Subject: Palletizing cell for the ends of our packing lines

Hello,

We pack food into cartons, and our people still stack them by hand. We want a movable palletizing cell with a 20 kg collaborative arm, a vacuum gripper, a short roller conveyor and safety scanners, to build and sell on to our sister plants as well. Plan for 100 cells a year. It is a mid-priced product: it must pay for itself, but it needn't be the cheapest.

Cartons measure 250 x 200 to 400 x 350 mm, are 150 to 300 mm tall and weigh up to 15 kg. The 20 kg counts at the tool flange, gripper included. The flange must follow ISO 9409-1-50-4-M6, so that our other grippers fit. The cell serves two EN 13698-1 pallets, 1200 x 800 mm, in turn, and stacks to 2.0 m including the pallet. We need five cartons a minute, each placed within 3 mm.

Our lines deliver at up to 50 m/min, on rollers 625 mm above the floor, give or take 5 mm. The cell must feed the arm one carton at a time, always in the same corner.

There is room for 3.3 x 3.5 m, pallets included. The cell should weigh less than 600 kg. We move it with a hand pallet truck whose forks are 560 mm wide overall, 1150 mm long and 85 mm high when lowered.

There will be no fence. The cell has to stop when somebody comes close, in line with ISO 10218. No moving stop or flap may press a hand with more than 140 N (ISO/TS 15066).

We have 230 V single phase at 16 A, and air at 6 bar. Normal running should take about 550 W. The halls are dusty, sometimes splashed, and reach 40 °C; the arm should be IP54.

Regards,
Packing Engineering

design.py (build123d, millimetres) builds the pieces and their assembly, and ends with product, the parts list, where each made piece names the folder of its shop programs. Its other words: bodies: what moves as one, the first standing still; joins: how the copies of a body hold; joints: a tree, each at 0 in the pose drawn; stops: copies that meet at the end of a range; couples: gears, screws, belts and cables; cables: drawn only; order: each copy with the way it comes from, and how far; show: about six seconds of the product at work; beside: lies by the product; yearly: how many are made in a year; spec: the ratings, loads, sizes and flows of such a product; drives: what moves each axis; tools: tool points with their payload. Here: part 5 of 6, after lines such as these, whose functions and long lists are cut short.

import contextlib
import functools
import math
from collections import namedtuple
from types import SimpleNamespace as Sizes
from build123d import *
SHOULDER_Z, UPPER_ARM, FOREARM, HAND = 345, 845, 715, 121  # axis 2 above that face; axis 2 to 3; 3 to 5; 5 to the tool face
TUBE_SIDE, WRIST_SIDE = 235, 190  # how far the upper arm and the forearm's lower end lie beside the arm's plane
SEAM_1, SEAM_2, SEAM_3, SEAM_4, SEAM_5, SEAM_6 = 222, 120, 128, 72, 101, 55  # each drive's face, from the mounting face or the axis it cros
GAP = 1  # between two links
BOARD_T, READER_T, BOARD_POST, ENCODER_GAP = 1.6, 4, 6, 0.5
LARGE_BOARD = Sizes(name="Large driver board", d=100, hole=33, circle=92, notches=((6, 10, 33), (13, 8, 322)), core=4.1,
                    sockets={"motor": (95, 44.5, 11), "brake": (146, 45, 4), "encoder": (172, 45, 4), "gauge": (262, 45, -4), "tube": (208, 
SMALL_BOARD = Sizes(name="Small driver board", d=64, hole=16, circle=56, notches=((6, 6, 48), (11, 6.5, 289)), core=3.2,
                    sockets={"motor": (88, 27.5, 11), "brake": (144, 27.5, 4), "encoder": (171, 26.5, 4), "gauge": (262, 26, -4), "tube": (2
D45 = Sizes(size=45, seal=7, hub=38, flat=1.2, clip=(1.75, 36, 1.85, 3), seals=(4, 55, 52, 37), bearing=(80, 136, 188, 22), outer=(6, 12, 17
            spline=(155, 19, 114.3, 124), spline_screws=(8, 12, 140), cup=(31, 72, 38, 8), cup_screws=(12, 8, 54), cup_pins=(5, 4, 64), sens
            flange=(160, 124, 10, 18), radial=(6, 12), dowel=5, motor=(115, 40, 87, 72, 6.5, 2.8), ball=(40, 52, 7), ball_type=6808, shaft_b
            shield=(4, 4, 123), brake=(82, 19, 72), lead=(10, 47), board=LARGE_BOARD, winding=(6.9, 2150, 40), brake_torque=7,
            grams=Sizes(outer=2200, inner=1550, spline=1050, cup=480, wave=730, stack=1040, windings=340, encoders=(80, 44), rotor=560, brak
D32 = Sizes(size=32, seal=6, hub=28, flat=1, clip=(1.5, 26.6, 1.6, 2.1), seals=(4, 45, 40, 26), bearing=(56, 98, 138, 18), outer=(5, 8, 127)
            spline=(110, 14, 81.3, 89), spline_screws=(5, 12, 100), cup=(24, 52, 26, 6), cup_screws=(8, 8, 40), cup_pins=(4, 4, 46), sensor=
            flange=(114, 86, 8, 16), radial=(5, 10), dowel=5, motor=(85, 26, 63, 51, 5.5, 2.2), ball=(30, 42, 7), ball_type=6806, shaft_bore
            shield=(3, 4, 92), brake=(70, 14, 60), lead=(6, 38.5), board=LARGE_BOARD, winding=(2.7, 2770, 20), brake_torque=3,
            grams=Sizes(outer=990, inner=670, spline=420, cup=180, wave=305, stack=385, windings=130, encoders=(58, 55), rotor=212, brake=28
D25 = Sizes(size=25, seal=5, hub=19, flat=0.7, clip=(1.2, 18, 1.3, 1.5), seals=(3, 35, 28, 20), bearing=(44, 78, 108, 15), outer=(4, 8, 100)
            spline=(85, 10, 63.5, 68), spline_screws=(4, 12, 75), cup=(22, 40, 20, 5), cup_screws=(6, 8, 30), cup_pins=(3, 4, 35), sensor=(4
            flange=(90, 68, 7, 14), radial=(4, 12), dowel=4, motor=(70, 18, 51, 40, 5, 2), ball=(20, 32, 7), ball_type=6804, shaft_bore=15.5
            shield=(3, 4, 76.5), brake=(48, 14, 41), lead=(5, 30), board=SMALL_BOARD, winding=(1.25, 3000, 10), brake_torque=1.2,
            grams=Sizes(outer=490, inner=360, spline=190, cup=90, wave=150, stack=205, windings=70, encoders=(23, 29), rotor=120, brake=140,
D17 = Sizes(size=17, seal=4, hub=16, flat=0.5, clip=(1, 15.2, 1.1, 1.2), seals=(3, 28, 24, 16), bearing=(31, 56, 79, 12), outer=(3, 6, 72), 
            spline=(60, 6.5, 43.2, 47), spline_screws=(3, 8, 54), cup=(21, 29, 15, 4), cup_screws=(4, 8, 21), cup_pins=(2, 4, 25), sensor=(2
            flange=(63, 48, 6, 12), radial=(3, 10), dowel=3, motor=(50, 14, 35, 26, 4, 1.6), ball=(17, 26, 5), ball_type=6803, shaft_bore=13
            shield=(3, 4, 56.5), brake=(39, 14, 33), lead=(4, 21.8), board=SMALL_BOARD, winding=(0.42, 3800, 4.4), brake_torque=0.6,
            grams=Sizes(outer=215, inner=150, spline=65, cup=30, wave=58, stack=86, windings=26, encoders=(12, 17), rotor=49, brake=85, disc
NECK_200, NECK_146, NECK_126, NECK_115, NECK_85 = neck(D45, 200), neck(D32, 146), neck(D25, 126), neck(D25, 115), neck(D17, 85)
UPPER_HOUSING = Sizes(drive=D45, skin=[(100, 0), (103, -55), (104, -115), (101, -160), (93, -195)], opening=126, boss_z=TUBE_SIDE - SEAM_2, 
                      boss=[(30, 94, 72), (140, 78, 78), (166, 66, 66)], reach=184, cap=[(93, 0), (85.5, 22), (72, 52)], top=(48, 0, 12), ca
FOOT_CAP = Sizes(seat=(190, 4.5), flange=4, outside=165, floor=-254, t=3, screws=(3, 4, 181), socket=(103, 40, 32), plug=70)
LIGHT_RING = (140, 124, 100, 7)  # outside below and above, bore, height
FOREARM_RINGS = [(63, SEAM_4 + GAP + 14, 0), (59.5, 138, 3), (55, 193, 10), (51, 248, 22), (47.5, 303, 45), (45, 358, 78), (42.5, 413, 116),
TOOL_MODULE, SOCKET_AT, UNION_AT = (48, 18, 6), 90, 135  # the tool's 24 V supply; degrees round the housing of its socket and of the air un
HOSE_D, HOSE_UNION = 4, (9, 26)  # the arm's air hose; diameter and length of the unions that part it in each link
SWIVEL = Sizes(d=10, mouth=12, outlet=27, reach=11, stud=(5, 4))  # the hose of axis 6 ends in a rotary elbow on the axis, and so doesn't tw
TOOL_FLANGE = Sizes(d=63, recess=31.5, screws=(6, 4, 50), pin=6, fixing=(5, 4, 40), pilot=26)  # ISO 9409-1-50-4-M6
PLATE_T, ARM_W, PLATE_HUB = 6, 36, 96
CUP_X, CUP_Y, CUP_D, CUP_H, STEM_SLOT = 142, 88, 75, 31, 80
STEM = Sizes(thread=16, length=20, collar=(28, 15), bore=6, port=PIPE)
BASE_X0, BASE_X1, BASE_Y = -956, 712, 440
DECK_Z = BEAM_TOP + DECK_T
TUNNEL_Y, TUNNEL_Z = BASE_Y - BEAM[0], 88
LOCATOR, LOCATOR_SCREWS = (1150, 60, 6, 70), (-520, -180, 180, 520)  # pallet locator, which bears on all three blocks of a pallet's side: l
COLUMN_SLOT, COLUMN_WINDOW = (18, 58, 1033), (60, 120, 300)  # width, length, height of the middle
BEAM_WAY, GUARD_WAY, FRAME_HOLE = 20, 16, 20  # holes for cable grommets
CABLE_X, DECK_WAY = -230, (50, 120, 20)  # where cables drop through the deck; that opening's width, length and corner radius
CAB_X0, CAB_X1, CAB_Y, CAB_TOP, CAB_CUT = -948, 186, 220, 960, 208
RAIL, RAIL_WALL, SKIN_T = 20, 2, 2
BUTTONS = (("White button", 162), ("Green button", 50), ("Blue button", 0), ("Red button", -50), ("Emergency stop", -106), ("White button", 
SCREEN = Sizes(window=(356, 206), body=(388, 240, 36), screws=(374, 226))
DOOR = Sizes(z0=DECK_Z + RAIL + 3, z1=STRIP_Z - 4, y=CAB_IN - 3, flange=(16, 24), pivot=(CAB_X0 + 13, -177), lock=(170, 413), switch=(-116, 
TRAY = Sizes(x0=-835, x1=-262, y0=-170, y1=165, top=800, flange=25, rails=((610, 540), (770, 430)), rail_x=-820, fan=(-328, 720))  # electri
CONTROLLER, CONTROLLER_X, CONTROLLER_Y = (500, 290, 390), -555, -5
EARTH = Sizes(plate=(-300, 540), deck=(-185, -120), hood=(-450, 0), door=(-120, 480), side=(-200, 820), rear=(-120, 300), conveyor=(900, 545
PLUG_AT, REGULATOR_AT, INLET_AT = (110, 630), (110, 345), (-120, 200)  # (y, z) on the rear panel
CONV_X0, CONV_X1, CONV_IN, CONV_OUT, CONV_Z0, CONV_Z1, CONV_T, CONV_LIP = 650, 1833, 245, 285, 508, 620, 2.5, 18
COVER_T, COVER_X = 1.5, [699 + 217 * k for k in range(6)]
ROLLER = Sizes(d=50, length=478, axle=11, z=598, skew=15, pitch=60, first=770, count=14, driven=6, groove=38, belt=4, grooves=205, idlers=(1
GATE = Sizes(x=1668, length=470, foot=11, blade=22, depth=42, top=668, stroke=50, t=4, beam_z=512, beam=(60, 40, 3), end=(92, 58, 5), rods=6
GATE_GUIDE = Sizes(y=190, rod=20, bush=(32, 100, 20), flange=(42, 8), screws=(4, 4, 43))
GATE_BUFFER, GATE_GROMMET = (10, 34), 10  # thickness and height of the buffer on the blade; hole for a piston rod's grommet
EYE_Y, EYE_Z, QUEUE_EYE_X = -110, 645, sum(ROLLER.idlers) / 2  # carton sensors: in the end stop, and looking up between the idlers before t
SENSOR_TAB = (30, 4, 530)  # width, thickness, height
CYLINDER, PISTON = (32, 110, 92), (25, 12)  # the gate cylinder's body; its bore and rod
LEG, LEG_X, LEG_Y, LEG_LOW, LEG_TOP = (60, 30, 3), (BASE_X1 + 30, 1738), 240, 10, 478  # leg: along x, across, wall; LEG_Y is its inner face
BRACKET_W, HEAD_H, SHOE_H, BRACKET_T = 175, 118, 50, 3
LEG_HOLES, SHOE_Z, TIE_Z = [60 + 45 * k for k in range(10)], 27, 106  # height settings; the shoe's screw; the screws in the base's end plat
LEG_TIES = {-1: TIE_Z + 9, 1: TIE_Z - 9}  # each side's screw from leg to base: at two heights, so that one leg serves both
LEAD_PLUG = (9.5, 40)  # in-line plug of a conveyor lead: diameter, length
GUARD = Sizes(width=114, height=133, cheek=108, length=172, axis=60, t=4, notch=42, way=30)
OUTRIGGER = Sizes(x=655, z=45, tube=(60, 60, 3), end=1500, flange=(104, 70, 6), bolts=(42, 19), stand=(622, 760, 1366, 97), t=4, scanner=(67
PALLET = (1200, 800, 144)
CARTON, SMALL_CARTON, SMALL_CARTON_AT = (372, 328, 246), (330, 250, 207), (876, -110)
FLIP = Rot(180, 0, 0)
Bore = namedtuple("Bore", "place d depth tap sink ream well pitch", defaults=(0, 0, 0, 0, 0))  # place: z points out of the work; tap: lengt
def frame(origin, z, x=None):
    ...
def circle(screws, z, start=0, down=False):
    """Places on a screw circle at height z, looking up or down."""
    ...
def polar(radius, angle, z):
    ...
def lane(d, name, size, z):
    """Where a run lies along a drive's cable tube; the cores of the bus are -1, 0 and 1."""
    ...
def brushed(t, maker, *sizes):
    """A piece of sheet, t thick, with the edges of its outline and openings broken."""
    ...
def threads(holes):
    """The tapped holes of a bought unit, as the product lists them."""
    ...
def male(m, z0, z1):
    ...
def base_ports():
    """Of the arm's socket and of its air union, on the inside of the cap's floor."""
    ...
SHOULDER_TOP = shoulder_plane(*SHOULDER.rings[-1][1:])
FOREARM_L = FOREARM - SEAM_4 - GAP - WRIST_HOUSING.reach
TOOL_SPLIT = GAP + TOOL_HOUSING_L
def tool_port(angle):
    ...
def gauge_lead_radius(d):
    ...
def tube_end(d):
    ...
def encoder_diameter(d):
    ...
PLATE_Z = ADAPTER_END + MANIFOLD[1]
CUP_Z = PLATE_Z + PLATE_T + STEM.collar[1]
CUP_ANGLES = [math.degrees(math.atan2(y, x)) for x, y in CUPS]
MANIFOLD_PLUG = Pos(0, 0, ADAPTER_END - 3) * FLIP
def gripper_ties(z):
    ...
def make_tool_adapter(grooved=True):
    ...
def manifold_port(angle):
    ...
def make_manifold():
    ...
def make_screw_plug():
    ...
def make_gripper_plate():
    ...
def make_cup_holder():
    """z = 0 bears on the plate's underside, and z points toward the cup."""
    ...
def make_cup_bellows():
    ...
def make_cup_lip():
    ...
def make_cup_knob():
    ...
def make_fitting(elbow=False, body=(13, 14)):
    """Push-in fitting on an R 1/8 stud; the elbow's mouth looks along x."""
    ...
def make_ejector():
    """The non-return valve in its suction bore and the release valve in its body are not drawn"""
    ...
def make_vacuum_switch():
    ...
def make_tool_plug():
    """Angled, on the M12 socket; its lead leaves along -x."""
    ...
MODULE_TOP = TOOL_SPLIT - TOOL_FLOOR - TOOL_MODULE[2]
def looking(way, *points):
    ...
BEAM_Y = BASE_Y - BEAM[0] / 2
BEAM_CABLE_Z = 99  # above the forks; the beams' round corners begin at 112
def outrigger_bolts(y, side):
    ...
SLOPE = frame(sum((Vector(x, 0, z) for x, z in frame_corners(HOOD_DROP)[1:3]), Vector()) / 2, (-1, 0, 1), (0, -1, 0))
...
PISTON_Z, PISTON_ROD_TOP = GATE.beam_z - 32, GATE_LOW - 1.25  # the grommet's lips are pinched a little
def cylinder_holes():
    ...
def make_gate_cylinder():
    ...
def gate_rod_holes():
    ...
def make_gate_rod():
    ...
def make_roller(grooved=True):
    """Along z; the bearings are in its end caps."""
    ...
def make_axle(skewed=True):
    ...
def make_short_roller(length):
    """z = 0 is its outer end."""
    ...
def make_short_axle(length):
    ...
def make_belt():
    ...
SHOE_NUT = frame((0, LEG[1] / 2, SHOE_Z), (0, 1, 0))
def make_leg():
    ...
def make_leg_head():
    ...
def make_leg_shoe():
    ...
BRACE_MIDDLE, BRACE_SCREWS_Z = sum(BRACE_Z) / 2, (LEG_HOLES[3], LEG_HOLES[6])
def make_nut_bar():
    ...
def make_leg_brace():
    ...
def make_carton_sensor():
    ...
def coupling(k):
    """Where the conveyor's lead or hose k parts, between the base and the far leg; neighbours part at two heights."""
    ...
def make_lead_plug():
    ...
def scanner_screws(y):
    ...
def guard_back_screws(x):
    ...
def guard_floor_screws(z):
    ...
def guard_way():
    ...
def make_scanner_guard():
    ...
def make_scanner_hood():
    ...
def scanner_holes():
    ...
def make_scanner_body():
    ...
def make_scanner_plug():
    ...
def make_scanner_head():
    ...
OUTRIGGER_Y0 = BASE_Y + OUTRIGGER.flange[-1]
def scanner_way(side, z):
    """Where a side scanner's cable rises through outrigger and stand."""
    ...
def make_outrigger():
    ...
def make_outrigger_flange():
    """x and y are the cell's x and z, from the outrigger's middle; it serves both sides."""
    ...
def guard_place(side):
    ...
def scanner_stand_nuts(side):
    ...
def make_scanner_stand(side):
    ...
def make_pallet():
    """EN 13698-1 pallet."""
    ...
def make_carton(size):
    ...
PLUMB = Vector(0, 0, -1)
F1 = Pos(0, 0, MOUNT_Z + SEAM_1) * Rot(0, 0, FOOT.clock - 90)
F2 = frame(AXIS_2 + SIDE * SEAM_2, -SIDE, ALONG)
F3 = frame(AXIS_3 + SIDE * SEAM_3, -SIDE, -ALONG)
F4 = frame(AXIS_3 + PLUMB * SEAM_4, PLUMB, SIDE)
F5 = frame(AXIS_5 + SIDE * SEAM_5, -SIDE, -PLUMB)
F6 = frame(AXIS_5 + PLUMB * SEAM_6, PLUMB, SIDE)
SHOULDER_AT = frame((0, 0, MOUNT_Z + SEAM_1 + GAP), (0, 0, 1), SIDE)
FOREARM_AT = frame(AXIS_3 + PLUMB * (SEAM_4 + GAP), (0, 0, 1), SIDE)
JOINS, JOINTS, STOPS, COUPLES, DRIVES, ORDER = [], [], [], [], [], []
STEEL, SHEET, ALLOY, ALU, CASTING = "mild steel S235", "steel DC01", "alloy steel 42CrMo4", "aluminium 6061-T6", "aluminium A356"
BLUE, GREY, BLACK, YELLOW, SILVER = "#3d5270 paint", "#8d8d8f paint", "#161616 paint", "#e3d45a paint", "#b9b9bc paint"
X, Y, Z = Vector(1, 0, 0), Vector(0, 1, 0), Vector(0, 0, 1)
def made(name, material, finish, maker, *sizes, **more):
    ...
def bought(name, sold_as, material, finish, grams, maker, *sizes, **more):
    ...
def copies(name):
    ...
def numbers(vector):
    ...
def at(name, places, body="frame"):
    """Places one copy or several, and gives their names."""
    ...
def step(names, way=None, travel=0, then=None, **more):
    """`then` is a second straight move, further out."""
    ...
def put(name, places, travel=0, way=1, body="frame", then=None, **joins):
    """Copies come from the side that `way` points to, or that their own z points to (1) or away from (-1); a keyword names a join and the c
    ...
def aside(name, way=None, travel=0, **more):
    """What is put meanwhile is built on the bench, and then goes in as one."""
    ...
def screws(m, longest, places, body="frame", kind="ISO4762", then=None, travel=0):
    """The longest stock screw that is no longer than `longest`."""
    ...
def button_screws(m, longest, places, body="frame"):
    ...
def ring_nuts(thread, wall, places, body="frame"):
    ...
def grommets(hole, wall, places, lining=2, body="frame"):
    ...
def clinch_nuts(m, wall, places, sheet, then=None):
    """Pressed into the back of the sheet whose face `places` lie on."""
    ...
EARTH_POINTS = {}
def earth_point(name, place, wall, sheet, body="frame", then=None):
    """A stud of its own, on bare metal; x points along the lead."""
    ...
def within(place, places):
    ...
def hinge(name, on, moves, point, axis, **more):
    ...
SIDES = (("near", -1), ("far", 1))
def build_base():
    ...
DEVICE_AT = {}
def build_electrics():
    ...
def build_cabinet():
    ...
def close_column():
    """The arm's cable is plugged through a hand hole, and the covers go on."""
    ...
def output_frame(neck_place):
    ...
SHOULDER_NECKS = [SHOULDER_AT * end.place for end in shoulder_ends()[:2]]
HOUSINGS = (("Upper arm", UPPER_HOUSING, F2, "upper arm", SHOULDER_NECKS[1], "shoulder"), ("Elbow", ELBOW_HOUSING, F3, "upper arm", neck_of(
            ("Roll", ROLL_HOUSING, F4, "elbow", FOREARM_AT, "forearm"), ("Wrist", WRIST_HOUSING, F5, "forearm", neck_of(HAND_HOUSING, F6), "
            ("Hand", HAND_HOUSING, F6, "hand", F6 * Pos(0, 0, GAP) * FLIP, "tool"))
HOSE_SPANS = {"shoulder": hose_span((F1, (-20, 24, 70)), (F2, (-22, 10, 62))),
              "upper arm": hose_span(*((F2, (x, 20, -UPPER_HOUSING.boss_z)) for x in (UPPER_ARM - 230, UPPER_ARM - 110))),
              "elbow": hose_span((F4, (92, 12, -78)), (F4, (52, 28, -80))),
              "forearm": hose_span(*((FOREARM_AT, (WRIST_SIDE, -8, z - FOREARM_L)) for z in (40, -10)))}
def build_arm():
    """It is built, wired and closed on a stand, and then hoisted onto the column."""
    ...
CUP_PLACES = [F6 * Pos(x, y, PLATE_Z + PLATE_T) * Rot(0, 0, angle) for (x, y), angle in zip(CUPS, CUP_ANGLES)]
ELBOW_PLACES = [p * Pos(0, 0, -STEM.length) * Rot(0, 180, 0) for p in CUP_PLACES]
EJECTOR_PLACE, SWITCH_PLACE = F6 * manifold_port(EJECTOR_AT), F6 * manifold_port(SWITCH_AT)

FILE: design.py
def build_gripper():
    stud = male(STEM.port, 0, -6)
    with aside("gripper", PLUMB, 30):
        put(made("Tool adapter", ALU, "aluminium", make_tool_adapter), F6, body="tool")
        with aside("manifold", PLUMB, 20):
            put(made("Manifold", ALU, "#1c1c1c paint", make_manifold), F6, body="tool")
            put(bought("Screw plug", "screw plug M16x1.5 with sealing collar", "brass", "nickel", 14, make_screw_plug, threads=male(16, 0, -5)), F6 * MANIFOLD_PLUG, 12, body="tool")
        put(bought("Ejector", "multistage vacuum ejector R 1/8, 3.5 to 6 bar, 90 l/min, with non-return valve and release valve 24 V 1 W", "aluminium", BLACK, 45, make_ejector, threads=stud), EJECTOR_PLACE, 15, body="tool")
        put(bought("Vacuum switch", "vacuum switch R 1/8, 24 V, PNP", "PC", "black plastic", 25, make_vacuum_switch, threads=stud), SWITCH_PLACE, 15, body="tool")
        put(bought("Straight fitting", "push-in fitting R 1/8 with thread sealant, for hose 6", "brass", "black plastic", 8, make_fitting, threads=stud), [F6 * manifold_port(a) for a in CUP_ANGLES], 15, body="tool")
        put(made("Gripper plate", ALU, "#151515 paint", brushed, PLATE_T, make_gripper_plate), F6 * Pos(0, 0, PLATE_Z), 20, body="tool")
        screws(4, 40, within(F6, gripper_ties(PLATE_Z + PLATE_T)), "tool")
        ports = threads([Bore(Pos(0, 0, -STEM.length) * FLIP, STEM.port, 8, 8), Bore(Pos(0, 0, STEM.collar[1]), STEM.thread, 7, 7)])
        put(bought("Cup holder", "suction cup holder M16", "aluminium", "black plastic", 22, make_cup_holder, threads=male(STEM.thread, 0, -STEM.length) + ports), CUP_PLACES, 30, body="tool")
        put(bought("Cup knob", "star nut M16x1.5", "PA6", "black plastic", 8, make_cup_knob, threads=threads([Bore(Pos(0, 0, 10), STEM.thread, 10, 10)])),
            [p * Pos(0, 0, -PLATE_T - 10) for p in CUP_PLACES], 20, -1, "tool")
        put(bought("Elbow fitting", "push-in elbow R 1/8 with thread sealant, for hose 6", "brass", "black plastic", 12, make_fitting, True, threads=stud), ELBOW_PLACES, 15, body="tool")
        sold_as, lips = f"bellows suction cup {CUP_D}, polyurethane, M16", []
        for place in CUP_PLACES:
            place = place * Pos(0, 0, STEM.collar[1])
            lips += at(bought("Cup lip", sold_as, "TPU", "#d9d23c rubber", 12, make_cup_lip), place, "tool")
            step(at(bought("Cup bellows", sold_as, "TPU", "#3f9a48 rubber", 40, make_cup_bellows, threads=male(STEM.thread, 0, -6)), place, "tool") + lips[-1:], PLUMB, 15)
    screws(6, 100, within(F6, circle(TOOL_FLANGE.screws, PLATE_Z + PLATE_T)), "tool")
    put(bought("Tool plug", "angled cable plug M12, 8 poles, with two leads", "TPU", "black plastic", 18, make_tool_plug, threads=threads([Bore(Pos(0, 0, 3) * FLIP, 12, 7, 7)])), F6 * tool_port(SOCKET_AT), 20, body="tool")


# ================================================================ conveyor
TURNED = Pos(CONV_X0 + CONV_X1, 0, 0) * Rot(0, 0, 180)

def build_rollers():
    shells = []
    for k, x in enumerate((*ROLLER_X, *ROLLER.idlers)):
        skewed, joint = k < ROLLER.count, "conveyor" if k == ROLLER.driven else f"roller {k + 1}"
        way = ROLLER_WAY if skewed else Y
        name, sold_as, grams = (("Motor roller", "motor roller 50 with two belt grooves, 24 V 50 W, 3 N m, 50 m/min", 800) if k == ROLLER.driven else
                                ("Roller", "conveyor roller 50 with two belt grooves, sprung hexagon axle 11", 450) if skewed else ("Idler", "conveyor roller 50, sprung hexagon axle 11", 450))
        place = frame((x, 0, ROLLER.z), way, way.cross(Z))
        axle = at(bought(f"{name} axle", sold_as, "steel", "zinc steel", grams, make_axle, skewed), place)
        shells += at(bought(name, sold_as, "steel", "zinc steel", 950, make_roller, skewed), place, joint)
        step(axle + shells[-1:], way, 30)
        hinge(joint, "frame", joint, place.position, way)
        if k == ROLLER.driven:
            DRIVES.append({"joint": joint, "by": axle + shells[-1:], "rated": 1.5, "peak": 3, "speed": 1900})
    names = [j["name"] for j in JOINTS[-len(shells):]]
    for k, x in enumerate(ROLLER_X[:-1]):
        belt = at(bought("Round belt", f"round belt {ROLLER.belt}, polyurethane", "TPU", "#2f6f4a rubber", 4, make_belt), frame((x, 0, ROLLER.z), ROLLER_WAY, ROLLER_WAY.cross(Z)) * Pos(0, 0, ROLLER.grooves))
        step(belt, in_place="opened")
        follows, drives = (k, k + 1) if k < ROLLER.driven else (k + 1, k)
        COUPLES.append({"follows": names[follows], "drive": names[drives], "between": [shells[follows], shells[drives]], "belt": belt[0]})


def build_short_rollers(side):
    for s, x, length in SHORTS:
        if s == side:
            name, place, joint = f"Short roller {length}", short_place(s, x, 0), f"roller at {x}"
            sold_as = f"conveyor roller 50 x {length}, sprung hexagon axle 11"
            step(at(bought(f"{name} axle", sold_as, "steel", "zinc steel", length + 20, make_short_axle, length), place)
                 + at(bought(name, sold_as, "steel", "zinc steel", round(1.8 * length + 90), make_short_roller, length), place, joint), ROLLER_WAY, 30)
            hinge(joint, "frame", joint, place.position, ROLLER_WAY)


def build_gate():
    with aside("gate", -Z, 200):
        beam = put(made("Gate beam", STEEL, BLACK, make_gate_beam), Pos())
        for place, way in ((Pos(), Y), (Pos(2 * GATE.x, 0, 0) * Rot(0, 0, 180), -Y)):
            put(made("Gate beam end", STEEL, BLACK, make_gate_beam_end), place, 20, way, weld=beam)
        put(made("Gate lug", STEEL, BLACK, make_gate_lug), [lug_place(*row) for row in SHORTS[2:]], 20, Z, weld=beam)
        put(made("Sensor tab", STEEL, BLACK, make_sensor_tab), Pos(), 20, X, weld=beam)
        sold_as = f"twin-rod air cylinder {PISTON[0]} x {GATE.stroke}, rods {PISTON[1]}, {GATE.bar} bar"
        cylinder = at(bought("Gate cylinder", sold_as, "aluminium", BLACK, 620, make_gate_cylinder, threads=threads(cylinder_holes())), Pos())
        rods = at(bought("Gate rod", sold_as, "steel", "chrome", 140, make_gate_rod, threads=threads(gate_rod_holes())), [Pos(p.position) for p in rod_places(0)], "gate")
        step(cylinder + rods, -Z, 170)
        screws(5, 12, cylinder_screws(GATE.beam_z + GATE.beam[2]), travel=GATE.beam[1] + 12)
        put(bought("Guide bush", "flanged tandem guide bush {} x {} x {}, polymer liners".format(GATE_GUIDE.rod, *GATE_GUIDE.bush), "aluminium", BLACK, 140, make_guide_bush), guide_places(GATE_BEAM_TOP), 110)
        screws(GATE_GUIDE.screws[0], 12, [p * q for p in guide_places(GATE_BEAM_TOP) for q in bush_screws(GATE_GUIDE.flange[1])])
    button_screws(5, 8, gate_beam_screws(CONV_IN + CONV_T, -1))
    with aside("blade", Z, GUIDE_ROD_L + 20):
        blade = put(made("Gate", STEEL, YELLOW, brushed, GATE.t, make_gate), Pos(), body="gate")
        put(bought("Gate buffer", "buffer strip {} x {}, cellular polyurethane with a sliding skin".format(*GATE_BUFFER), "TPU", "#e3d45a rubber", 90, make_gate_buffer), Pos(), 20, X, "gate", glue=blade)
        grommets(GATE_GROMMET, GATE.t, rod_places(GATE_LOW + GATE.t), body="gate")
        put(bought("Guide rod", f"hardened guide shaft {GATE_GUIDE.rod} h6 x {GUIDE_ROD_L:g}, one end tapped M8", "steel", "blackened steel", 370, make_guide_rod, threads=threads(guide_rod_holes())),
            guide_places(GATE_LOW), 20, -1, "gate")
        screws(8, 20, guide_places(GATE_LOW + GATE.t), "gate")
    shoulder = 2 * (GATE_LOW - PISTON_ROD_TOP) + GATE.t
    put(bought("Coupling screw", f"shoulder screw 6 x {shoulder:g}, M5 x 12, wide head", "steel", "blackened steel", 6, make_pivot_screw, shoulder, 14, threads=male(5, 0, -12)), rod_places(PISTON_ROD_TOP), 25, body="gate")
    JOINTS.append({"name": "gate", "type": "slide", "on": "frame", "moves": "gate", "at": [GATE.x, 0, GATE.top], "axis": [0, 0, 1], "range": [-GATE.stroke, 0]})
    STOPS.extend({"joint": "gate", "at": end, "between": rods[:1] + cylinder} for end in (-GATE.stroke, 0))
    # The push less the gate's 22 N of weight, and the pull with it, are under the 140 N that a hand may be pressed with. Lowering takes about 0.6 of a carton's push, so the gate comes down against 200 N; the feeding line stops first.
    pull, push = (round(2 * math.pi / 4 * area * GATE.bar / 10) for area in (PISTON[0] ** 2 - PISTON[1] ** 2, PISTON[0] ** 2))
    DRIVES.append({"joint": "gate", "by": cylinder + rods[:1], "rated": pull, "peak": push, "speed": 200})


def build_side_frame(word, s):
    channel = put(made(f"Side frame {word}", STEEL, BLACK, brushed, CONV_T, make_side_frame, s), Pos())
    for m, places in side_frame_nuts(s).items():
        for upper in (True, False):  # in through the channel's open side
            row = [p for p in places if (p.position.Z > (CONV_Z0 + CONV_Z1) / 2) == upper]
            if row:
                clinch_nuts(m, CONV_T, row, channel, Vector(0, 36 * s, -72 if upper else 72))
    return channel


def build_conveyor():
    with aside("conveyor", X, 300):
        build_side_frame("near", -1)
        build_rollers()
        build_short_rollers(-1)
        with aside("end stop", ROLLER_WAY, 10, then=-X * 70):
            stop = put(made("End stop", STEEL, BLACK, brushed, CONV_T, make_end_stop), Pos())
            put(made("Stop lug", STEEL, BLACK, make_stop_lug), [lug_place(*row) for row in SHORTS[:2]], 40, X, weld=stop)
            clinch_nuts(5, CONV_T, end_stop_nuts(), stop)
        build_gate()
        build_short_rollers(1)
        with aside("far side frame", ROLLER_WAY, 30):
            earth_point("conveyor", FRAME_STUD, CONV_T, build_side_frame("far", 1), then=Y * 40)
        grommets(FRAME_HOLE, CONV_T, frame_way())
        button_screws(5, 8, gate_beam_screws(CONV_IN + CONV_T, 1))
        for word, s in SIDES:
            button_screws(5, 8, end_stop_screws(CONV_IN + CONV_T, s))
            put(made(f"Guide {word}", STEEL, BLACK, brushed, CONV_T, make_guide, s), Pos(), 60, Y * s)
            button_screws(5, 8, guide_screws(CONV_Z1 + CONV_T, s))
        for eye, wall in zip(EYES, (CONV_T, SENSOR_TAB[1])):
            put(bought("Carton sensor", "photoelectric sensor M12, 24 V, PNP", "brass", "nickel", 20, make_carton_sensor, threads=male(12, 0, -26)), eye, 35)
            ring_nuts(12, wall, [eye])
        for x in LEG_X:
            places = [Pos(x, s * LEG_MIDDLE, 0) * Rot(0, 0, 90 - 90 * s) for _, s in SIDES]
            with aside(f"trestle at {x}", -Z, 40):
                put(made("Leg brace", SHEET, BLACK, brushed, SKIN_T, make_leg_brace), frame((x - 22, 0, BRACE_MIDDLE), X, Y))
                for place, (_, s) in zip(places, SIDES):
                    with aside(f"leg at {x}, {s * LEG_Y}", Y * s, 30):
                        clinch_nuts(6, LEG[2], [place * SHOE_NUT], put(made("Leg", STEEL, BLACK, make_leg), place), -Z * 40)
                    put(made("Nut bar", STEEL, "zinc steel", make_nut_bar), place, 320)
                    button_screws(6, 12, [place * frame((0, -LEG[1] / 2 - SKIN_T, z), -Y) for z in BRACE_SCREWS_Z])
                    put(made("Leg head", STEEL, BLACK, make_leg_head), place, 130, Z)
                    button_screws(6, 12, [place * frame((0, -LEG[1] / 2 - BRACKET_T, z), -Y) for z in LEG_HOLES[-2:]])
                    put(made("Leg shoe", STEEL, BLACK, make_leg_shoe), place, 60, Y * s)
                    button_screws(6, 10, [place * frame((0, LEG[1] / 2 + BRACKET_T, SHOE_Z), Y)])
            button_screws(6, 10, [p for _, s in SIDES for p in head_screws(x, CONV_Z0 - BRACKET_T, s)])
        for (_, s), place in zip(SIDES, (Pos(), TURNED)):
            put(made("Frame cover", SHEET, BLACK, brushed, COVER_T, make_frame_cover), place * frame((0, -CONV_OUT, 0), -Y, X), 20)
            button_screws(4, 6, cover_screws(CONV_OUT + COVER_T, s))
    screws(6, 10, looking(X, *((BASE_X1 + LEG[2], s * LEG_MIDDLE, z) for s, z in LEG_TIES.items())), travel=LEG[0] + 15)
    put(bought("Lead plug", "in-line cable plug and socket, locking, 5 poles, 24 V 5 A", "PBT", "black plastic", 8, make_lead_plug), [coupling(k) for k in (0, 1, 4)], 60, -X)
    put("Hose union", [coupling(k) for k in (2, 3)], 60, -X)


# ================================================================ scanners, pallets and cartons
def build_scanners():
    for word, s in SIDES:
        with aside(f"{word} outrigger", Y * s, 40):
            flange = put(made("Outrigger flange", STEEL, YELLOW, make_outrigger_flange), frame((OUTRIGGER.x, s * BASE_Y, OUTRIGGER.z), Y * s, X))
            tube = put(made("Outrigger", STEEL, YELLOW, make_outrigger), Pos(OUTRIGGER.x, s * OUTRIGGER_Y0, OUTRIGGER.z) * Rot(0, 0, 90 - 90 * s), 30, Y * s, weld=flange)
            with aside(f"{word} stand", Y * s, 160):
                stand = put(made(f"Scanner stand {word}", STEEL, YELLOW, make_scanner_stand, s), Pos(), weld=tube)
                clinch_nuts(5, OUTRIGGER.t, scanner_stand_nuts(s), stand)
        grommets(GUARD_WAY, OUTRIGGER.tube[2], scanner_way(s, OUTRIGGER.z + OUTRIGGER.tube[1] / 2))
        grommets(GUARD_WAY, OUTRIGGER.t, scanner_way(s, OUTRIGGER.stand[3]))
        screws(6, 12, outrigger_bolts(OUTRIGGER_Y0, s))
    for word, s in (*SIDES, ("front", 0)):
        place = guard_place(s)
        with aside(f"{word} guard", Z if s else -X, 40):
            guard = put(made("Scanner guard", STEEL, YELLOW, make_scanner_guard), place)
            put(made("Scanner hood", STEEL, YELLOW, make_scanner_hood), place, 140, -1, weld=guard)
        if s:
            button_screws(5, 10, within(place, guard_floor_screws(GUARD.t)))
        else:
            grommets(GUARD_WAY, GUARD.t, place * guard_way())
            button_screws(6, 10, within(place, guard_back_screws(GUARD.t)))
        sold_as = "safety laser scanner, 275 degrees, 24 V 7 W, two safety outputs"
        step(at(bought("Scanner body", sold_as, "aluminium", YELLOW, 750, make_scanner_body, threads=threads(scanner_holes())), place)
             + at(bought("Scanner plug", sold_as, "PC", "black plastic", 150, make_scanner_plug), place) + at(bought("Scanner head", sold_as, "PC", "#15110f plastic", 250, make_scanner_head), place), Z, 150)
        button_screws(5, 12, within(place, scanner_screws(GUARD.width / 2)))


def bring_work():
    pallet = bought("Pallet", "pallet EN 13698-1, 1200 x 800", "pine", "pine", 25000, make_pallet, prop=True)
    for _, s in SIDES:
        put(pallet, Pos(0, s * (BASE_Y + LOCATOR[2] + PALLET[1] / 2), 0), 900, Y * s)
    waiting = Pos(*SMALL_CARTON_AT, ROLLER.z + ROLLER.d / 2)
    put(bought("Small carton", "carton 330 x 250 x 207", "card", "#e6c0a3 paint", 6000, make_carton, SMALL_CARTON, prop=True), waiting, 100, body="next carton")
    JOINTS.append({"name": "next carton", "type": "slide", "on": "frame", "moves": "next carton", "at": numbers(waiting.position), "axis": [0, 0, 1], "range": [0, 100], "loose": True})
    put(bought("Carton", "carton 372 x 328 x 246", "card", "#e6c0a3 paint", 10000, make_carton, CARTON, prop=True), F6 * Pos(0, 0, CUP_Z + CUP_H), 40, body="tool")


build_base()
build_electrics()
build_cabinet()
build_arm()
close_column()
build_gripper()
build_conveyor()
build_scanners()
bring_work()


# ================================================================ cables and hoses
CABLES = []
BLACK_LEAD, GREY_LEAD, ORANGE_LEAD, YELLOW_LEAD, HOSE = "black rubber", "grey rubber", "orange rubber", "yellow rubber", "#3a7bd0 plastic"


def route(body, place, *points):
    return [(body, (place * Pos(*p)).position) for p in points]


def fixed(*points):
    return route("frame", Pos(), *points)


def cable(d, finish, corners):
    """A run through corners (body, point), each rounded to four diameters where there is room."""
    bodies, points = zip(*corners)
    legs = [b - a for a, b in zip(points, points[1:])]
    want = [0, *(4 * d * math.tan(math.radians(a.get_angle(b)) / 2) for a, b in zip(legs, legs[1:])), 0]
    room = [1, *(min(1, leg.length / max(a + b, 0.01)) for leg, a, b in zip(legs, want, want[1:])), 1]
    through = []
    for k, point in enumerate(points):
        for side, leg in ((-1, k - 1), (1, k)):
            if 0 <= leg < len(legs):
                way = legs[leg].normalized()
                station = point + way * (side * want[k] * min(room[k], room[k + 1]))
                if not through or (station - Vector(through[-1][1])).length > 0.5:
                    through.append([bodies[k], numbers(station), numbers(way)])
    CABLES.append({"d": d, "finish": finish, "through": through})


SIGNALS, GAUGE_LEAD, TOOL_LEAD, ARM_CABLE = 3, 1.6, 2.6, 16
CORES = ((-1, "red rubber"), (0, YELLOW_LEAD), (1, BLACK_LEAD))
# The runs of axes 5 and 6 are too short to twist a whole turn, so they are coiled, all the same way round. One turn of the axis leaves 3 or 5 of a coil's 4 turns: its radius grows by a third, or shrinks by a fifth.
# Axis 5, in the hand housing's neck of R34: the two cores go from R12 to R20, and round them hose and signals from R18 to R30. Axis 6, in the tool housing's R24: the tool's lead goes from R13.6 to R22.7.
COIL_TURNS = 4
TUBE_MOUTH = -2
# lead: the height in which a run swings out from the tube; swing: the corners on that way, as (part of the radius, degrees, part of the height)
INNER_COIL = Sizes(radius=15, pitch=6.6, lead=28, swing=((0, 0, 0.3), (0.4, 50, 0.62), (0.85, 105, 0.88), (1, 150, 1)))
OUTER_COIL = Sizes(radius=22.5, pitch=7.4, lead=19, swing=((0, 0, 0.58), (0.3, 85, 0.88), (0.95, 120, 1), (1, 160, 1)))
TOOL_COIL = Sizes(radius=17, pitch=2.8, lead=13, swing=((0, 0, 0.7), (0.55, 65, 0.95), (0.9, 100, 0.98), (1, 130, 1)))
# How each run leaves the coils of axis 5: at which angle, how much later it starts, and its corners on the way to the board of axis 6
COIL_ENDS = {-1: (130, 0, (5, 21, 70)), 1: (130, 1.6, (5, 15, 68)), 0: (130, 0, (5, 18, 68)), "hose": (130, 0, (10, 10, 62), (14, -14, 68))}


def aside_of(point, distance):
    """So far round the drive's axis."""
    radius = math.hypot(*point[:2])
    return polar(radius, math.degrees(math.atan2(point[1], point[0]) + distance / radius), point[2])


def socket(d, name, lead=0):
    """A point `lead` off the mouth of one of the board's sockets."""
    angle, radius, high = d.board.sockets[name]
    return polar(radius, angle, d.z_board + high + lead if high > 0 else d.z_board - BOARD_T + high - lead)


def beside_case(d, angle, z, thickness):
    return polar(d.case[1] / 2 + thickness / 2 + 0.5, angle, z)


def wire_drive(d, here, output, case, link):
    """The leads of motor, brake, encoders (a flat cable) and torque sensor."""
    def run(size, finish, *points):
        cable(size, finish, route(case, here, *points))

    rim, top, low = d.board.sockets["brake"][1], d.z_web + 9, socket(d, "gauge", 5)[2]
    (angle, radius, high), thick = d.board.sockets["motor"], d.lead[0] - 1
    mouth = [polar(max(radius, (d.brake[0] + thick) / 2), angle, d.z_board + high + lead) for lead in (5, 0)]
    run(thick, ORANGE_LEAD, polar(d.lead[1], 90, d.z_shield + 3.5), polar(d.lead[1], 90, d.z_brake - 4), *mouth)
    run(1.5, BLACK_LEAD, polar(d.brake[0] / 2, 160, d.z_brake - 7), polar(max(rim, d.brake[0] / 2 + 5), 158, d.z_brake - 7), socket(d, "brake", 12), socket(d, "brake"))
    run(1, GREY_LEAD, polar(encoder_diameter(d) / 2 + 1.5, 190, d.z_reader - 1), polar(rim - 3, 190, d.z_reader - 1), polar(rim, 187, d.z_reader + 5), socket(d, "encoder", 7), socket(d, "encoder"))
    r = gauge_lead_radius(d)
    start = route(link, output, (r + 1.4, 0, d.z_bearing - 4), (r, 0, d.z_bearing + 1), (r, 0, top)) + route(link, here, lane(d, "gauge", GAUGE_LEAD, top), lane(d, "gauge", GAUGE_LEAD, d.z_web - 10))
    cable(GAUGE_LEAD, GREY_LEAD, start + route(case, here, lane(d, "gauge", GAUGE_LEAD, low), socket(d, "gauge", 5), socket(d, "gauge")))


def coil(c, start, end, rise=0):
    """Corners of a run that leaves its lane at `start`, swings out clockwise, and makes at least COIL_TURNS less a quarter, up to the angle `end`."""
    r, angle, corner = math.hypot(*start[:2]), math.degrees(math.atan2(start[1], start[0])), c.radius / math.cos(math.radians(15))
    swing = [polar(r + (corner - r) * out, angle - turn, start[2] + (c.lead + rise) * high) for out, turn, high in c.swing]
    first = c.swing[-1][1]
    sweep = 360 * COIL_TURNS + (angle - first - end + 90) % 360 - 90
    steps = round(sweep / 30)
    return [start, *swing, *(polar(corner, angle - first - sweep * k / steps, swing[-1][2] + c.pitch * sweep / 360 * k / steps) for k in range(1, steps + 1))]


def through_notch(d, which, size, low):
    """From the boss along the drive's case, and through one of the board's notches to the cap's side."""
    _, depth, angle = d.board.notches[which]
    radius, lean = (d.board.d / 2 - depth + 3, -20) if which == 0 else (d.board.d / 2 - size / 2 - 1, 328 - angle)
    inside = max(d.z_board + 9, d.z_brake - size - 1.2 * (d.case[1] / 2 + size / 2 - radius))
    return [beside_case(d, angle + lean, d.z_shield + 20, size), beside_case(d, angle + lean / 2, d.z_brake - size / 2, size), polar(radius, angle, inside), polar(radius, angle, low)]


def along_forearm(aside):
    rings = [(side, aside, SEAM_4 + GAP - depth) for _, depth, side in FOREARM_RINGS[2::2]]
    return route("forearm", FOREARM_AT, *rings, (WRIST_SIDE, aside, -FOREARM_L - 10))


def along_upper_arm(aside):
    return route("upper arm", F2, (150, aside, -UPPER_HOUSING.boss_z), (UPPER_ARM - 110, aside, -UPPER_HOUSING.boss_z))


def through_shoulder(name, size):
    return route("shoulder", F1, lane(D45, name, size, 0), lane(D45, name, size, 70)) + route("shoulder", F2, lane(D45, name, size, 70), lane(D45, name, size, 0))


def leave(d, name, size, body, here, length):
    return route(body, here, lane(d, name, size, 0), lane(d, name, size, length))


def wire_bus(k, finish):
    """One core, from the base's socket from board to board."""
    heavy, light = (b.core if k else SIGNALS for b in (LARGE_BOARD, SMALL_BOARD))

    def spread(core):
        return k * (core + SIGNALS + 0.2) / 2

    def plug(d, name, core):
        """From a socket straight out, as far as the core needs to turn."""
        return [aside_of(socket(d, name, lead), spread(core)) for lead in (0, 3.05 * core)]

    def from_boss(d):
        core = d.board.core
        mouth, bend = plug(d, "boss", core)
        return [*(aside_of(p, spread(core)) for p in through_notch(d, 1, core, bend[2])), bend, mouth]

    def into_tube(d, name, core):
        mouth, bend = plug(d, name, core)
        return [mouth, bend, lane(d, k, core, bend[2])]

    mouth, _ = plug(D45, "boss", LARGE_BOARD.core)
    pin = aside_of(tuple((base_ports()[0] * Pos(0, 0, 3)).position), -spread(LARGE_BOARD.core))
    across = pin[2] + 3.05 * LARGE_BOARD.core
    cable(heavy, finish, route("frame", F1, pin, (*pin[:2], across), (*mouth[:2], across), mouth))
    cable(heavy, finish, route("frame", F1, *into_tube(D45, "tube", LARGE_BOARD.core)) + through_shoulder(k, heavy) + route("upper arm", F2, *into_tube(D45, "tube", LARGE_BOARD.core)[::-1]))
    cable(heavy, finish, route("upper arm", F2, *from_boss(D45)[:0:-1]) + along_upper_arm(6 * k - 20) + route("upper arm", F3, *from_boss(D32)))
    cable(light, finish, route("upper arm", F3, *into_tube(D32, "fused", SMALL_BOARD.core)) + leave(D32, k, light, "elbow", F3, 30) + route("elbow", F4, *from_boss(D25)))
    cable(light, finish, route("elbow", F4, *into_tube(D25, "tube", SMALL_BOARD.core)) + leave(D25, k, light, "forearm", F4, 50) + along_forearm(8 + 4 * k) + route("forearm", F5, *from_boss(D25)))
    turns = coil(INNER_COIL if k else OUTER_COIL, lane(D25, k, SMALL_BOARD.core, TUBE_MOUTH), *COIL_ENDS[k][:2])
    cable(light, finish, route("forearm", F5, *into_tube(D25, "tube", SMALL_BOARD.core), turns[0]) + route("hand", F5, *turns[1:], *COIL_ENDS[k][2:]) + route("hand", F6, *from_boss(D17)[1:]))

def wire_arm():
    wire_drive(D45, F1, output_frame(SHOULDER_NECKS[0]), "frame", "shoulder")
    for _, h, here, body, output, link in HOUSINGS:
        wire_drive(h.drive, here, output_frame(output), body, link)
    for k, finish in CORES:
        wire_bus(k, finish)
    bend = socket(D45, "fused", 14)
    cable(3, BLACK_LEAD, route("upper arm", F2, socket(D45, "fused"), bend, lane(D45, "light", 3, bend[2])) + leave(D45, "light", 3, "shoulder", F2, 60)
          + route("shoulder", SHOULDER_AT * SHOULDER_TOP, (15, 0, -45), (15, 0, -0.5), (LIGHT_RING[2] / 2 - 1.5, 0, -0.5)))
    bend = socket(D17, "tube", 3.05 * TOOL_LEAD)
    turns = coil(TOOL_COIL, lane(D17, 0, TOOL_LEAD, TUBE_MOUTH), 230)
    cable(TOOL_LEAD, BLACK_LEAD, route("hand", F6, socket(D17, "tube"), bend, lane(D17, 0, TOOL_LEAD, bend[2]), turns[0]) + route("tool", F6, *turns[1:], (-15, 3, turns[-1][2] + 0.5), (-15, 3, MODULE_TOP)))

    def to_tube(d):
        low = tube_end(d) - 17
        return [*through_notch(d, 0, HOSE_D, low), (0, 0, low) if d is D17 else lane(d, "hose", HOSE_D, low)]

    def at_union(body, end):
        """From the span's start (0) or end (1) to the union's mouth."""
        span = HOSE_SPANS[body]
        middle = (span[0] + span[1]) / 2
        return [(body, span[end]), (body, middle + (span[end] - middle).normalized() * (HOSE_UNION[1] / 2))]

    turns = coil(OUTER_COIL, lane(D25, "hose", HOSE_D, TUBE_MOUTH), *COIL_ENDS["hose"][:2])
    level, wall = TOOL_SPLIT - 15, NECK_85.outside / 2 - 10
    for run in (route("frame", F1 * base_ports()[1], (0, 0, 4)) + leave(D45, "hose", HOSE_D, "shoulder", F1, 25) + at_union("shoulder", 0),
                at_union("shoulder", 1)[::-1] + leave(D45, "hose", HOSE_D, "shoulder", F2, 25)[::-1] + route("upper arm", F2, *to_tube(D45)[:0:-1]) + along_upper_arm(20)[:1] + at_union("upper arm", 0),
                at_union("upper arm", 1)[::-1] + route("upper arm", F3, *to_tube(D32), lane(D32, "hose", HOSE_D, 14)) + at_union("elbow", 0),
                at_union("elbow", 1)[::-1] + route("elbow", F4, *to_tube(D25)[1:]) + leave(D25, "hose", HOSE_D, "forearm", F4, 50) + along_forearm(-8)[:-1] + at_union("forearm", 0),
                at_union("forearm", 1)[::-1] + route("forearm", F5, *to_tube(D25), turns[0]) + route("hand", F5, *turns[1:], *COIL_ENDS["hose"][2:]) + route("hand", F6, *to_tube(D17)[1:], (0, 0, SWIVEL.mouth)),
                route("tool", F6 * Rot(0, 0, UNION_AT), (SWIVEL.reach, 0, SWIVEL.outlet), (SWIVEL.reach + 4, 0, SWIVEL.outlet), (wall - 4, 0, level), (wall, 0, level))):
        cable(HOSE_D, HOSE, run)
    edge, high = TOOL_MODULE[1] / 2, MODULE_TOP + TOOL_MODULE[2] / 2
    cable(3, BLACK_LEAD, route("tool", F6, (0, edge, high), (0, edge + 4, high), polar(wall - 5, SOCKET_AT, level), polar(wall, SOCKET_AT, level)))
    # the gripper's own leads and hose, which unplug at the tool housing
    cable(4, HOSE, route("tool", F6 * tool_port(UNION_AT), (0, 0, 8), (0, 0, 26), (-30, 0, 26)) + route("tool", EJECTOR_PLACE, (42, 0, 20), (26, 0, 20)))
    for place, top in ((SWITCH_PLACE, (20, 0, 15)), (EJECTOR_PLACE, (26, 0, 28))):
        cable(2.5, BLACK_LEAD, route("tool", F6 * tool_port(SOCKET_AT), (-20, 0, 19), (-40, 0, 19)) + route("tool", place, (40, *top[1:]), top))
    for angle, elbow in zip(CUP_ANGLES, ELBOW_PLACES):
        cable(6, "black plastic", route("tool", F6 * manifold_port(angle), (0, 0, 14), (0, 0, 45)) + route("tool", elbow, (50, 0, 7.5), (18, 0, 7.5)))


def terminal(name, top, x=0, lead=45):
    """From a device's upper (1) or lower (-1) terminal straight out from the plate."""
    place, reach = DEVICE_AT[name]
    point = (place * Pos(x, top * reach, 0)).position
    return fixed(tuple(point), (point.X, 45 - lead, point.Z))


def link_devices(size, finish, first, second, top, x=0):
    cable(size, finish, terminal(first, top, x, 20) + terminal(second, top, -x, 20)[::-1])


def through_deck(y, z):
    return fixed((CABLE_X, y, 560), (CABLE_X, y, z))


def wire_cell():
    controller = CONTROLLER_X + CONTROLLER[0] / 2 + 12, DECK_Z + SKIN_T + 170
    switch = (CAB_X0 + SKIN_T + 56, *DOOR.switch)
    # mains
    cable(10, BLACK_LEAD, fixed((REAR_X + 18, *INLET_AT), (REAR_X - 30, *INLET_AT), (REAR_X - 62, -175, INLET_AT[1] + 60), (-200, -175, 560), (-680, -100, 560)) + terminal("Terminals", -1, 8, 110)[::-1])
    for name, top, dy in (("Terminals", 1, 12), ("Circuit breaker", 1, -12)):
        cable(7, BLACK_LEAD, terminal(name, top, 0, 70) + fixed((-790, -170, 660), (-820, -170, 590)) + route("door", Pos(), (switch[0] + 50, switch[1] + dy, switch[2]), (switch[0], switch[1] + dy, switch[2])))
    link_devices(6, BLACK_LEAD, "Circuit breaker", "Contactors", -1, 0)
    link_devices(6, BLACK_LEAD, "Circuit breaker", "Power supply", -1, -10)
    cable(8, BLACK_LEAD, terminal("Contactors", -1, 30, 75) + fixed((-215, -30, 580), (-215, -30, controller[1]), (controller[0], -30, controller[1])))
    cable(3, YELLOW_LEAD, terminal("Terminals", -1, -12, 35) + terminal("Earth block", -1, -13, 35)[::-1])
    # 24 V and signals
    cable(6, GREY_LEAD, terminal("Power supply", 1, 0, 14) + terminal("Branch breakers", 1, 0, 14)[::-1])
    for k, name in enumerate(("Safety controller", "Industrial PC", "Signal module", "Safety relay")):
        cable(4, GREY_LEAD, terminal("Branch breakers", -1, -2 - 4 * k, 44 - 6 * k) + terminal(name, -1, 0, 44 - 6 * k)[::-1])
    cable(4, GREY_LEAD, terminal("Branch breakers", -1, 3, 25) + terminal("Release unit", 1, -40, 25)[::-1])
    cable(4, YELLOW_LEAD, terminal("Contactors", 1, 30, 52) + terminal("Release unit", 1, -20, 52)[::-1])
    cable(5, YELLOW_LEAD, terminal("Release unit", -1, 30, 100) + fixed((-205, -55, 570), (-205, 25, controller[1] + 40), (-215, 25, controller[1]), (controller[0], 25, controller[1])))
    cable(4, YELLOW_LEAD, terminal("Safety controller", -1, 20) + terminal("Contactors", 1)[::-1])
    cable(4, YELLOW_LEAD, terminal("Safety controller", 1, 26, 75) + terminal("Safety relay", 1, 6, 75)[::-1])
    cable(4, GREY_LEAD, terminal("Safety relay", 1, -6, 30) + terminal("Roller driver", 1, 10, 30)[::-1])
    cable(4, YELLOW_LEAD, terminal("Safety relay", -1, 7, 55) + terminal("Dump valve", 1, 0, 55)[::-1])
    cable(4, YELLOW_LEAD, terminal("Safety relay", -1, -7, 62) + terminal("Valve block", 1, 20, 62)[::-1])
    link_devices(4, GREY_LEAD, "Safety controller", "Industrial PC", 1, -24)
    cable(4, GREY_LEAD, terminal("Branch breakers", -1, 9, 85) + fixed((-178, 30, 570), (-178, 30, controller[1] - 5), (controller[0], 35, controller[1] - 5)))
    cable(4, GREY_LEAD, terminal("Signal module", -1, 14) + terminal("Valve block", 1)[::-1])
    link_devices(4, GREY_LEAD, "Industrial PC", "Signal module", 1, 14)
    link_devices(4, GREY_LEAD, "Signal module", "Roller driver", 1, 14)
    for name, finish, dz in (("Safety controller", YELLOW_LEAD, 6), ("Industrial PC", GREY_LEAD, -6)):
        cable(5, finish, terminal(name, -1, -20, 60) + fixed((-190 + dz, 30, 700), (-190 + dz, 30, controller[1] + dz), (controller[0], 30, controller[1] + dz)))
    cable(2.5, BLACK_LEAD, terminal("Branch breakers", -1, 15, 10) + fixed((TRAY.fan[0], 35, TRAY.fan[1]), (TRAY.fan[0], TRAY.y1 + SKIN_T, TRAY.fan[1])))
    cable(6, BLACK_LEAD, terminal("Industrial PC", 1, -40, 90) + route("frame", SLOPE, (45, 0, -90), (45, 0, -SKIN_T - SCREEN.body[2])))
    for k, ((name, _), place) in enumerate(zip(BUTTONS, button_places())):
        safe = name in ("Emergency stop", "Blue button")  # blue is the reset, and the far white one frees the brakes
        end = terminal("Release unit", 1, 10, 80) if k == 0 else terminal("Safety controller", -1, 9 * k - 26, 70) if safe else terminal("Signal module", -1, 5 * k - 20, 75 + 6 * k)
        cable(4, YELLOW_LEAD if safe or k == 0 else GREY_LEAD, route("frame", place, (0, 0, -32), (0, 0, -85)) + fixed((-810 if safe else -700, -40 - 6 * k, 700)) + end[::-1])
    for k, place in enumerate(dome_places()):
        cable(4, GREY_LEAD, route("frame", place, (0, 0, -20), (0, 0, -75)) + fixed((-560, 10 - 8 * k, 860)) + terminal("Signal module", 1, 8 * k - 4, 35 + 8 * k)[::-1])
    cable(7, GREY_LEAD, route("frame", rear_place(*PLUG_AT), (0, 0, -16), (0, 0, -45)) + fixed((100, 140, 680), (-150, 140, 720), (-250, -50, 720)) + terminal("Signal module", -1, 20, 95)[::-1])
    # through the deck, to the scanners and pallet sensors
    cable(6, YELLOW_LEAD, terminal("Safety controller", 1, 0, 50) + through_deck(-5, 60) + fixed((BASE_X0 + 60, 0, 71)) + route("frame", guard_place(0), (-20, 0, 65), (14, 0, 65)))
    for _, s in SIDES:
        def into_beam(dx):
            return fixed((CABLE_X - 40 + dx, s * 100, BEAM_CABLE_Z), (CABLE_X - 40 + dx, s * (BEAM_Y - 25 - 2 * dx), BEAM_CABLE_Z))

        up = scanner_way(s, 0).position.Y
        cable(6, YELLOW_LEAD, terminal("Safety controller", 1, 14 * s, 50 - 9 * s) + through_deck(45 * s, BEAM_CABLE_Z) + into_beam(4)
              + fixed((OUTRIGGER.x, s * (BEAM_Y - 20), OUTRIGGER.z), (OUTRIGGER.x, up, OUTRIGGER.z), (OUTRIGGER.x, up, OUTRIGGER.stand[3] + 12)))
        cable(4, GREY_LEAD, terminal("Signal module", 1, 18 * s, 30 - 6 * s) + through_deck(34 * s, BEAM_CABLE_Z) + into_beam(-4) + fixed((0, s * (BEAM_Y - 15), LOCATOR[3]), (0, s * (BASE_Y - 40), LOCATOR[3])))

    # under the deck between the forks' lanes, across the end plate above the tunnel, and up between the base and the far leg to the conveyor
    def to_conveyor(k):
        (x, y, _), middle, low, high = coupling(k).position, 24 - 7 * k, TUNNEL_Z - 10, TUNNEL_Z + 22 + 5 * k
        return through_deck(middle, low) + fixed((x, middle, low), (x, middle, high), (x, y, high), (x, y, FRAME_WAY[1] - 8 - 5 * k))

    def parted(size, finish, start, k, length, end):
        """A run in two halves, which meet in a plug or union of that length."""
        way = to_conveyor(k)
        cable(size, finish, start + way[:-1] + route("frame", coupling(k), (0, 0, -length / 2)))
        cable(size, finish, route("frame", coupling(k), (0, 0, length / 2)) + way[-1:] + end)

    axle = Vector(ROLLER_X[ROLLER.driven], 0, ROLLER.z) + ROLLER_WAY * (CONV_IN / math.cos(SKEW) + 6)
    parted(4, BLACK_LEAD, terminal("Roller driver", -1), 0, LEAD_PLUG[1], route("frame", frame_way(), (0, 0, 30), (0, 0, -28)) + fixed(tuple(axle + ROLLER_WAY * 18 - X * 60), tuple(axle + ROLLER_WAY * 18), tuple(axle)))
    detours = (fixed((BASE_X1 - 20, 150, CONV_Z0 - 8), (CONV_X0 - 40, 100, CONV_Z0 - 8)), fixed((GATE.x - 90, 190, CONV_Z0 + 8), (GATE.x - 70, -80, CONV_Z0 - 20), (QUEUE_EYE_X - 40, EYE_Y, CONV_Z0 - 20)))
    for k, (eye, detour) in enumerate(zip(EYES, detours)):
        parted(3, GREY_LEAD, terminal("Signal module", 1, 22 - 4 * k, 60), 4 - 3 * k, LEAD_PLUG[1], detour + route("frame", eye, (0, 0, -44), (0, 0, -26)))
    # earth: one lead to each stud; those to door and panels hang slack
    ways = {"plate": [], "deck": fixed((-245, -120, 560)), "hood": fixed((-450, -20, 900)), "door": fixed((-850, -140, 545)), "near": fixed((-300, -100, 740)),
            "far": fixed((-235, 60, 740), (-235, 150, 820)), "rear": fixed((-215, -150, 545), (120, -150, 400)), "conveyor": to_conveyor(5) + fixed((800, 225, EARTH.conveyor[1]))}
    for k, (name, (body, place)) in enumerate(EARTH_POINTS.items()):
        x, _, z = TERMINAL_END
        cable(3, YELLOW_LEAD, terminal("Earth block", 1 if name in ("hood", "near", "far") else -1, 3 * k - 9, 25 + 5 * k) + ways[name] + route(body, place, (x + 24, 0, z + 18), (x + 12, 0, z), (x, 0, z)))
    # air
    cable(6, HOSE, route("frame", rear_place(*REGULATOR_AT), (15, 0, 0), (15, 0, -35)) + fixed((100, 140, 400), (-170, 140, 560), (-250, -10, 560)) + terminal("Valve block", -1, 24, 55)[::-1])
    link_devices(6, HOSE, "Valve block", "Dump valve", -1, -8)  # 6 bar to the dump valve, and back at the gate's pressure
    link_devices(4, "black plastic", "Dump valve", "Valve block", 1, 10)
    for k, z in enumerate((GATE.beam_z - 12, GATE.beam_z - CYLINDER[2] + 8)):
        parted(4, "black plastic", terminal("Valve block", -1, 10 * k - 22, 30), 2 + k, HOSE_UNION[1], fixed((GATE.x - 80, 222, FRAME_WAY[1] - 26 + 6 * k), (GATE.x - 45, 150, GATE.beam_z - 12 - 6 * k), (GATE.x, 100, z), (GATE.x, CYLINDER[1] / 2, z)))
    # up the column, with slack enough to draw plug and hose out of a hand hole
    window_z, (plug, union) = COLUMN_WINDOW[2], within(F1, base_ports())
    cable(ARM_CABLE, BLACK_LEAD, fixed((controller[0], -90, controller[1]), (-245, -90, controller[1]), (-165, -8, window_z), (60, -8, window_z), (60, -50, 480), (-60, -50, 640), (40, 0, 820))
          + route("frame", plug, (0, 0, -FOOT_CAP.plug)))
    cable(HOSE_D, HOSE, terminal("Valve block", -1, 6, 40) + fixed((-160, 15, 560), (-160, 15, window_z + 25), (10, 15, window_z + 25), (70, 70, 520), (-70, 70, 720)) + route("frame", union, (0, 0, -170), (0, 0, -16)))
    wire_arm()


wire_cell()


if __name__ == "__main__":
    assembly = Compound(children=[
        *copies("Base beam near"),  # Base beam near
        *copies("Cross member"),  # Cross member
        *copies("Column bed"),  # Column bed
        *copies("Lifting pad"),  # Lifting pad
        *copies("Base beam far"),  # Base beam far
        *copies("End plate"),  # End plate
        *copies("Floor tab"),  # Floor tab
        *copies("Machine foot"),  # Machine foot
        *copies("Grommet 20x6"),  # Grommet 20x6
        *copies("Deck"),  # Deck
        *copies("Clinch nut M5"),  # Clinch nut M5
        *copies("Earth stud"),  # Earth stud
        *copies("Ring terminal"),  # Ring terminal
        *copies("Lock nut M5"),  # Lock nut M5
        *copies("Edge strip 3"),  # Edge strip 3
        *copies("Button screw M5x10"),  # Button screw M5x10
        *copies("Pallet sensor"),  # Pallet sensor
        *copies("Pallet locator"),  # Pallet locator
        *copies("Countersunk screw M5x12"),  # Countersunk screw M5x12
        *copies("Column foot"),  # Column foot
        *copies("Column half"),  # Column half
        *copies("Column top"),  # Column top
        *copies("Cap screw M10x35"),  # Cap screw M10x35
        *copies("Edge strip 8"),  # Edge strip 8
        *copies("Dowel 8x20"),  # Dowel 8x20
        *copies("Diamond pin"),  # Diamond pin
        *copies("Electrical plate"),  # Electrical plate
        *copies("Clinch nut M4"),  # Clinch nut M4
        *copies("Long DIN rail"),  # Long DIN rail
        *copies("DIN rail"),  # DIN rail
        *copies("Button screw M4x6"),  # Button screw M4x6
        *copies("Terminals"),  # Terminals
        *copies("Circuit breaker"),  # Circuit breaker
        *copies("Contactors"),  # Contactors
        *copies("Power supply"),  # Power supply
        *copies("Valve block"),  # Valve block
        *copies("Dump valve"),  # Dump valve
        *copies("Earth block"),  # Earth block
        *copies("Release unit"),  # Release unit
        *copies("Safety controller"),  # Safety controller
        *copies("Industrial PC"),  # Industrial PC
        *copies("Signal module"),  # Signal module
        *copies("Roller driver"),  # Roller driver
        *copies("Safety relay"),  # Safety relay
        *copies("Branch breakers"),  # Branch breakers
        *copies("Fan"),  # Fan
        *copies("Button screw M4x30"),  # Button screw M4x30
        *copies("Arm controller"),  # Arm controller
        *copies("Button screw M5x12"),  # Button screw M5x12
        *copies("Front post"),  # Front post
        *copies("Slope rail"),  # Slope rail
        *copies("Top rail"),  # Top rail
        *copies("Rear post"),  # Rear post
        *copies("Side sill"),  # Side sill
        *copies("Lug"),  # Lug
        *copies("Plate post"),  # Plate post
        *copies("Front sill"),  # Front sill
        *copies("Hood"),  # Hood
        *copies("Rivet nut M5"),  # Rivet nut M5
        *copies("Screen case"),  # Screen case
        *copies("Screen glass"),  # Screen glass
        *copies("Button screw M4x8"),  # Button screw M4x8
        *copies("White button"),  # White button
        *copies("Green button"),  # Green button
        *copies("Blue button"),  # Blue button
        *copies("Red button"),  # Red button
        *copies("Emergency stop"),  # Emergency stop
        *copies("Red dome"),  # Red dome
        *copies("Green dome"),  # Green dome
        *copies("Ring nut M22"),  # Ring nut M22
        *copies("Cap screw M6x16"),  # Cap screw M6x16
        *copies("Plate spacer"),  # Plate spacer
        *copies("Cap screw M5x45"),  # Cap screw M5x45
        *copies("Door washer"),  # Door washer
        *copies("Door"),  # Door
        *copies("Isolator handle"),  # Isolator handle
        *copies("Isolator"),  # Isolator
        *copies("Lock housing"),  # Lock housing
        *copies("Lock plug"),  # Lock plug
        *copies("Ring nut M19"),  # Ring nut M19
        *copies("Lock tongue"),  # Lock tongue
        *copies("Cap screw M5x10"),  # Cap screw M5x10
        *copies("Pivot screw"),  # Pivot screw
        *copies("Side panel near"),  # Side panel near
        *copies("Panel hook"),  # Panel hook
        *copies("Side panel far"),  # Side panel far
        *copies("Rear panel"),  # Rear panel
        *copies("Conveyor socket"),  # Conveyor socket
        *copies("Air regulator"),  # Air regulator
        *copies("Mains gland"),  # Mains gland
        *copies("Button screw M5x16"),  # Button screw M5x16
        *copies("Foot"),  # Foot
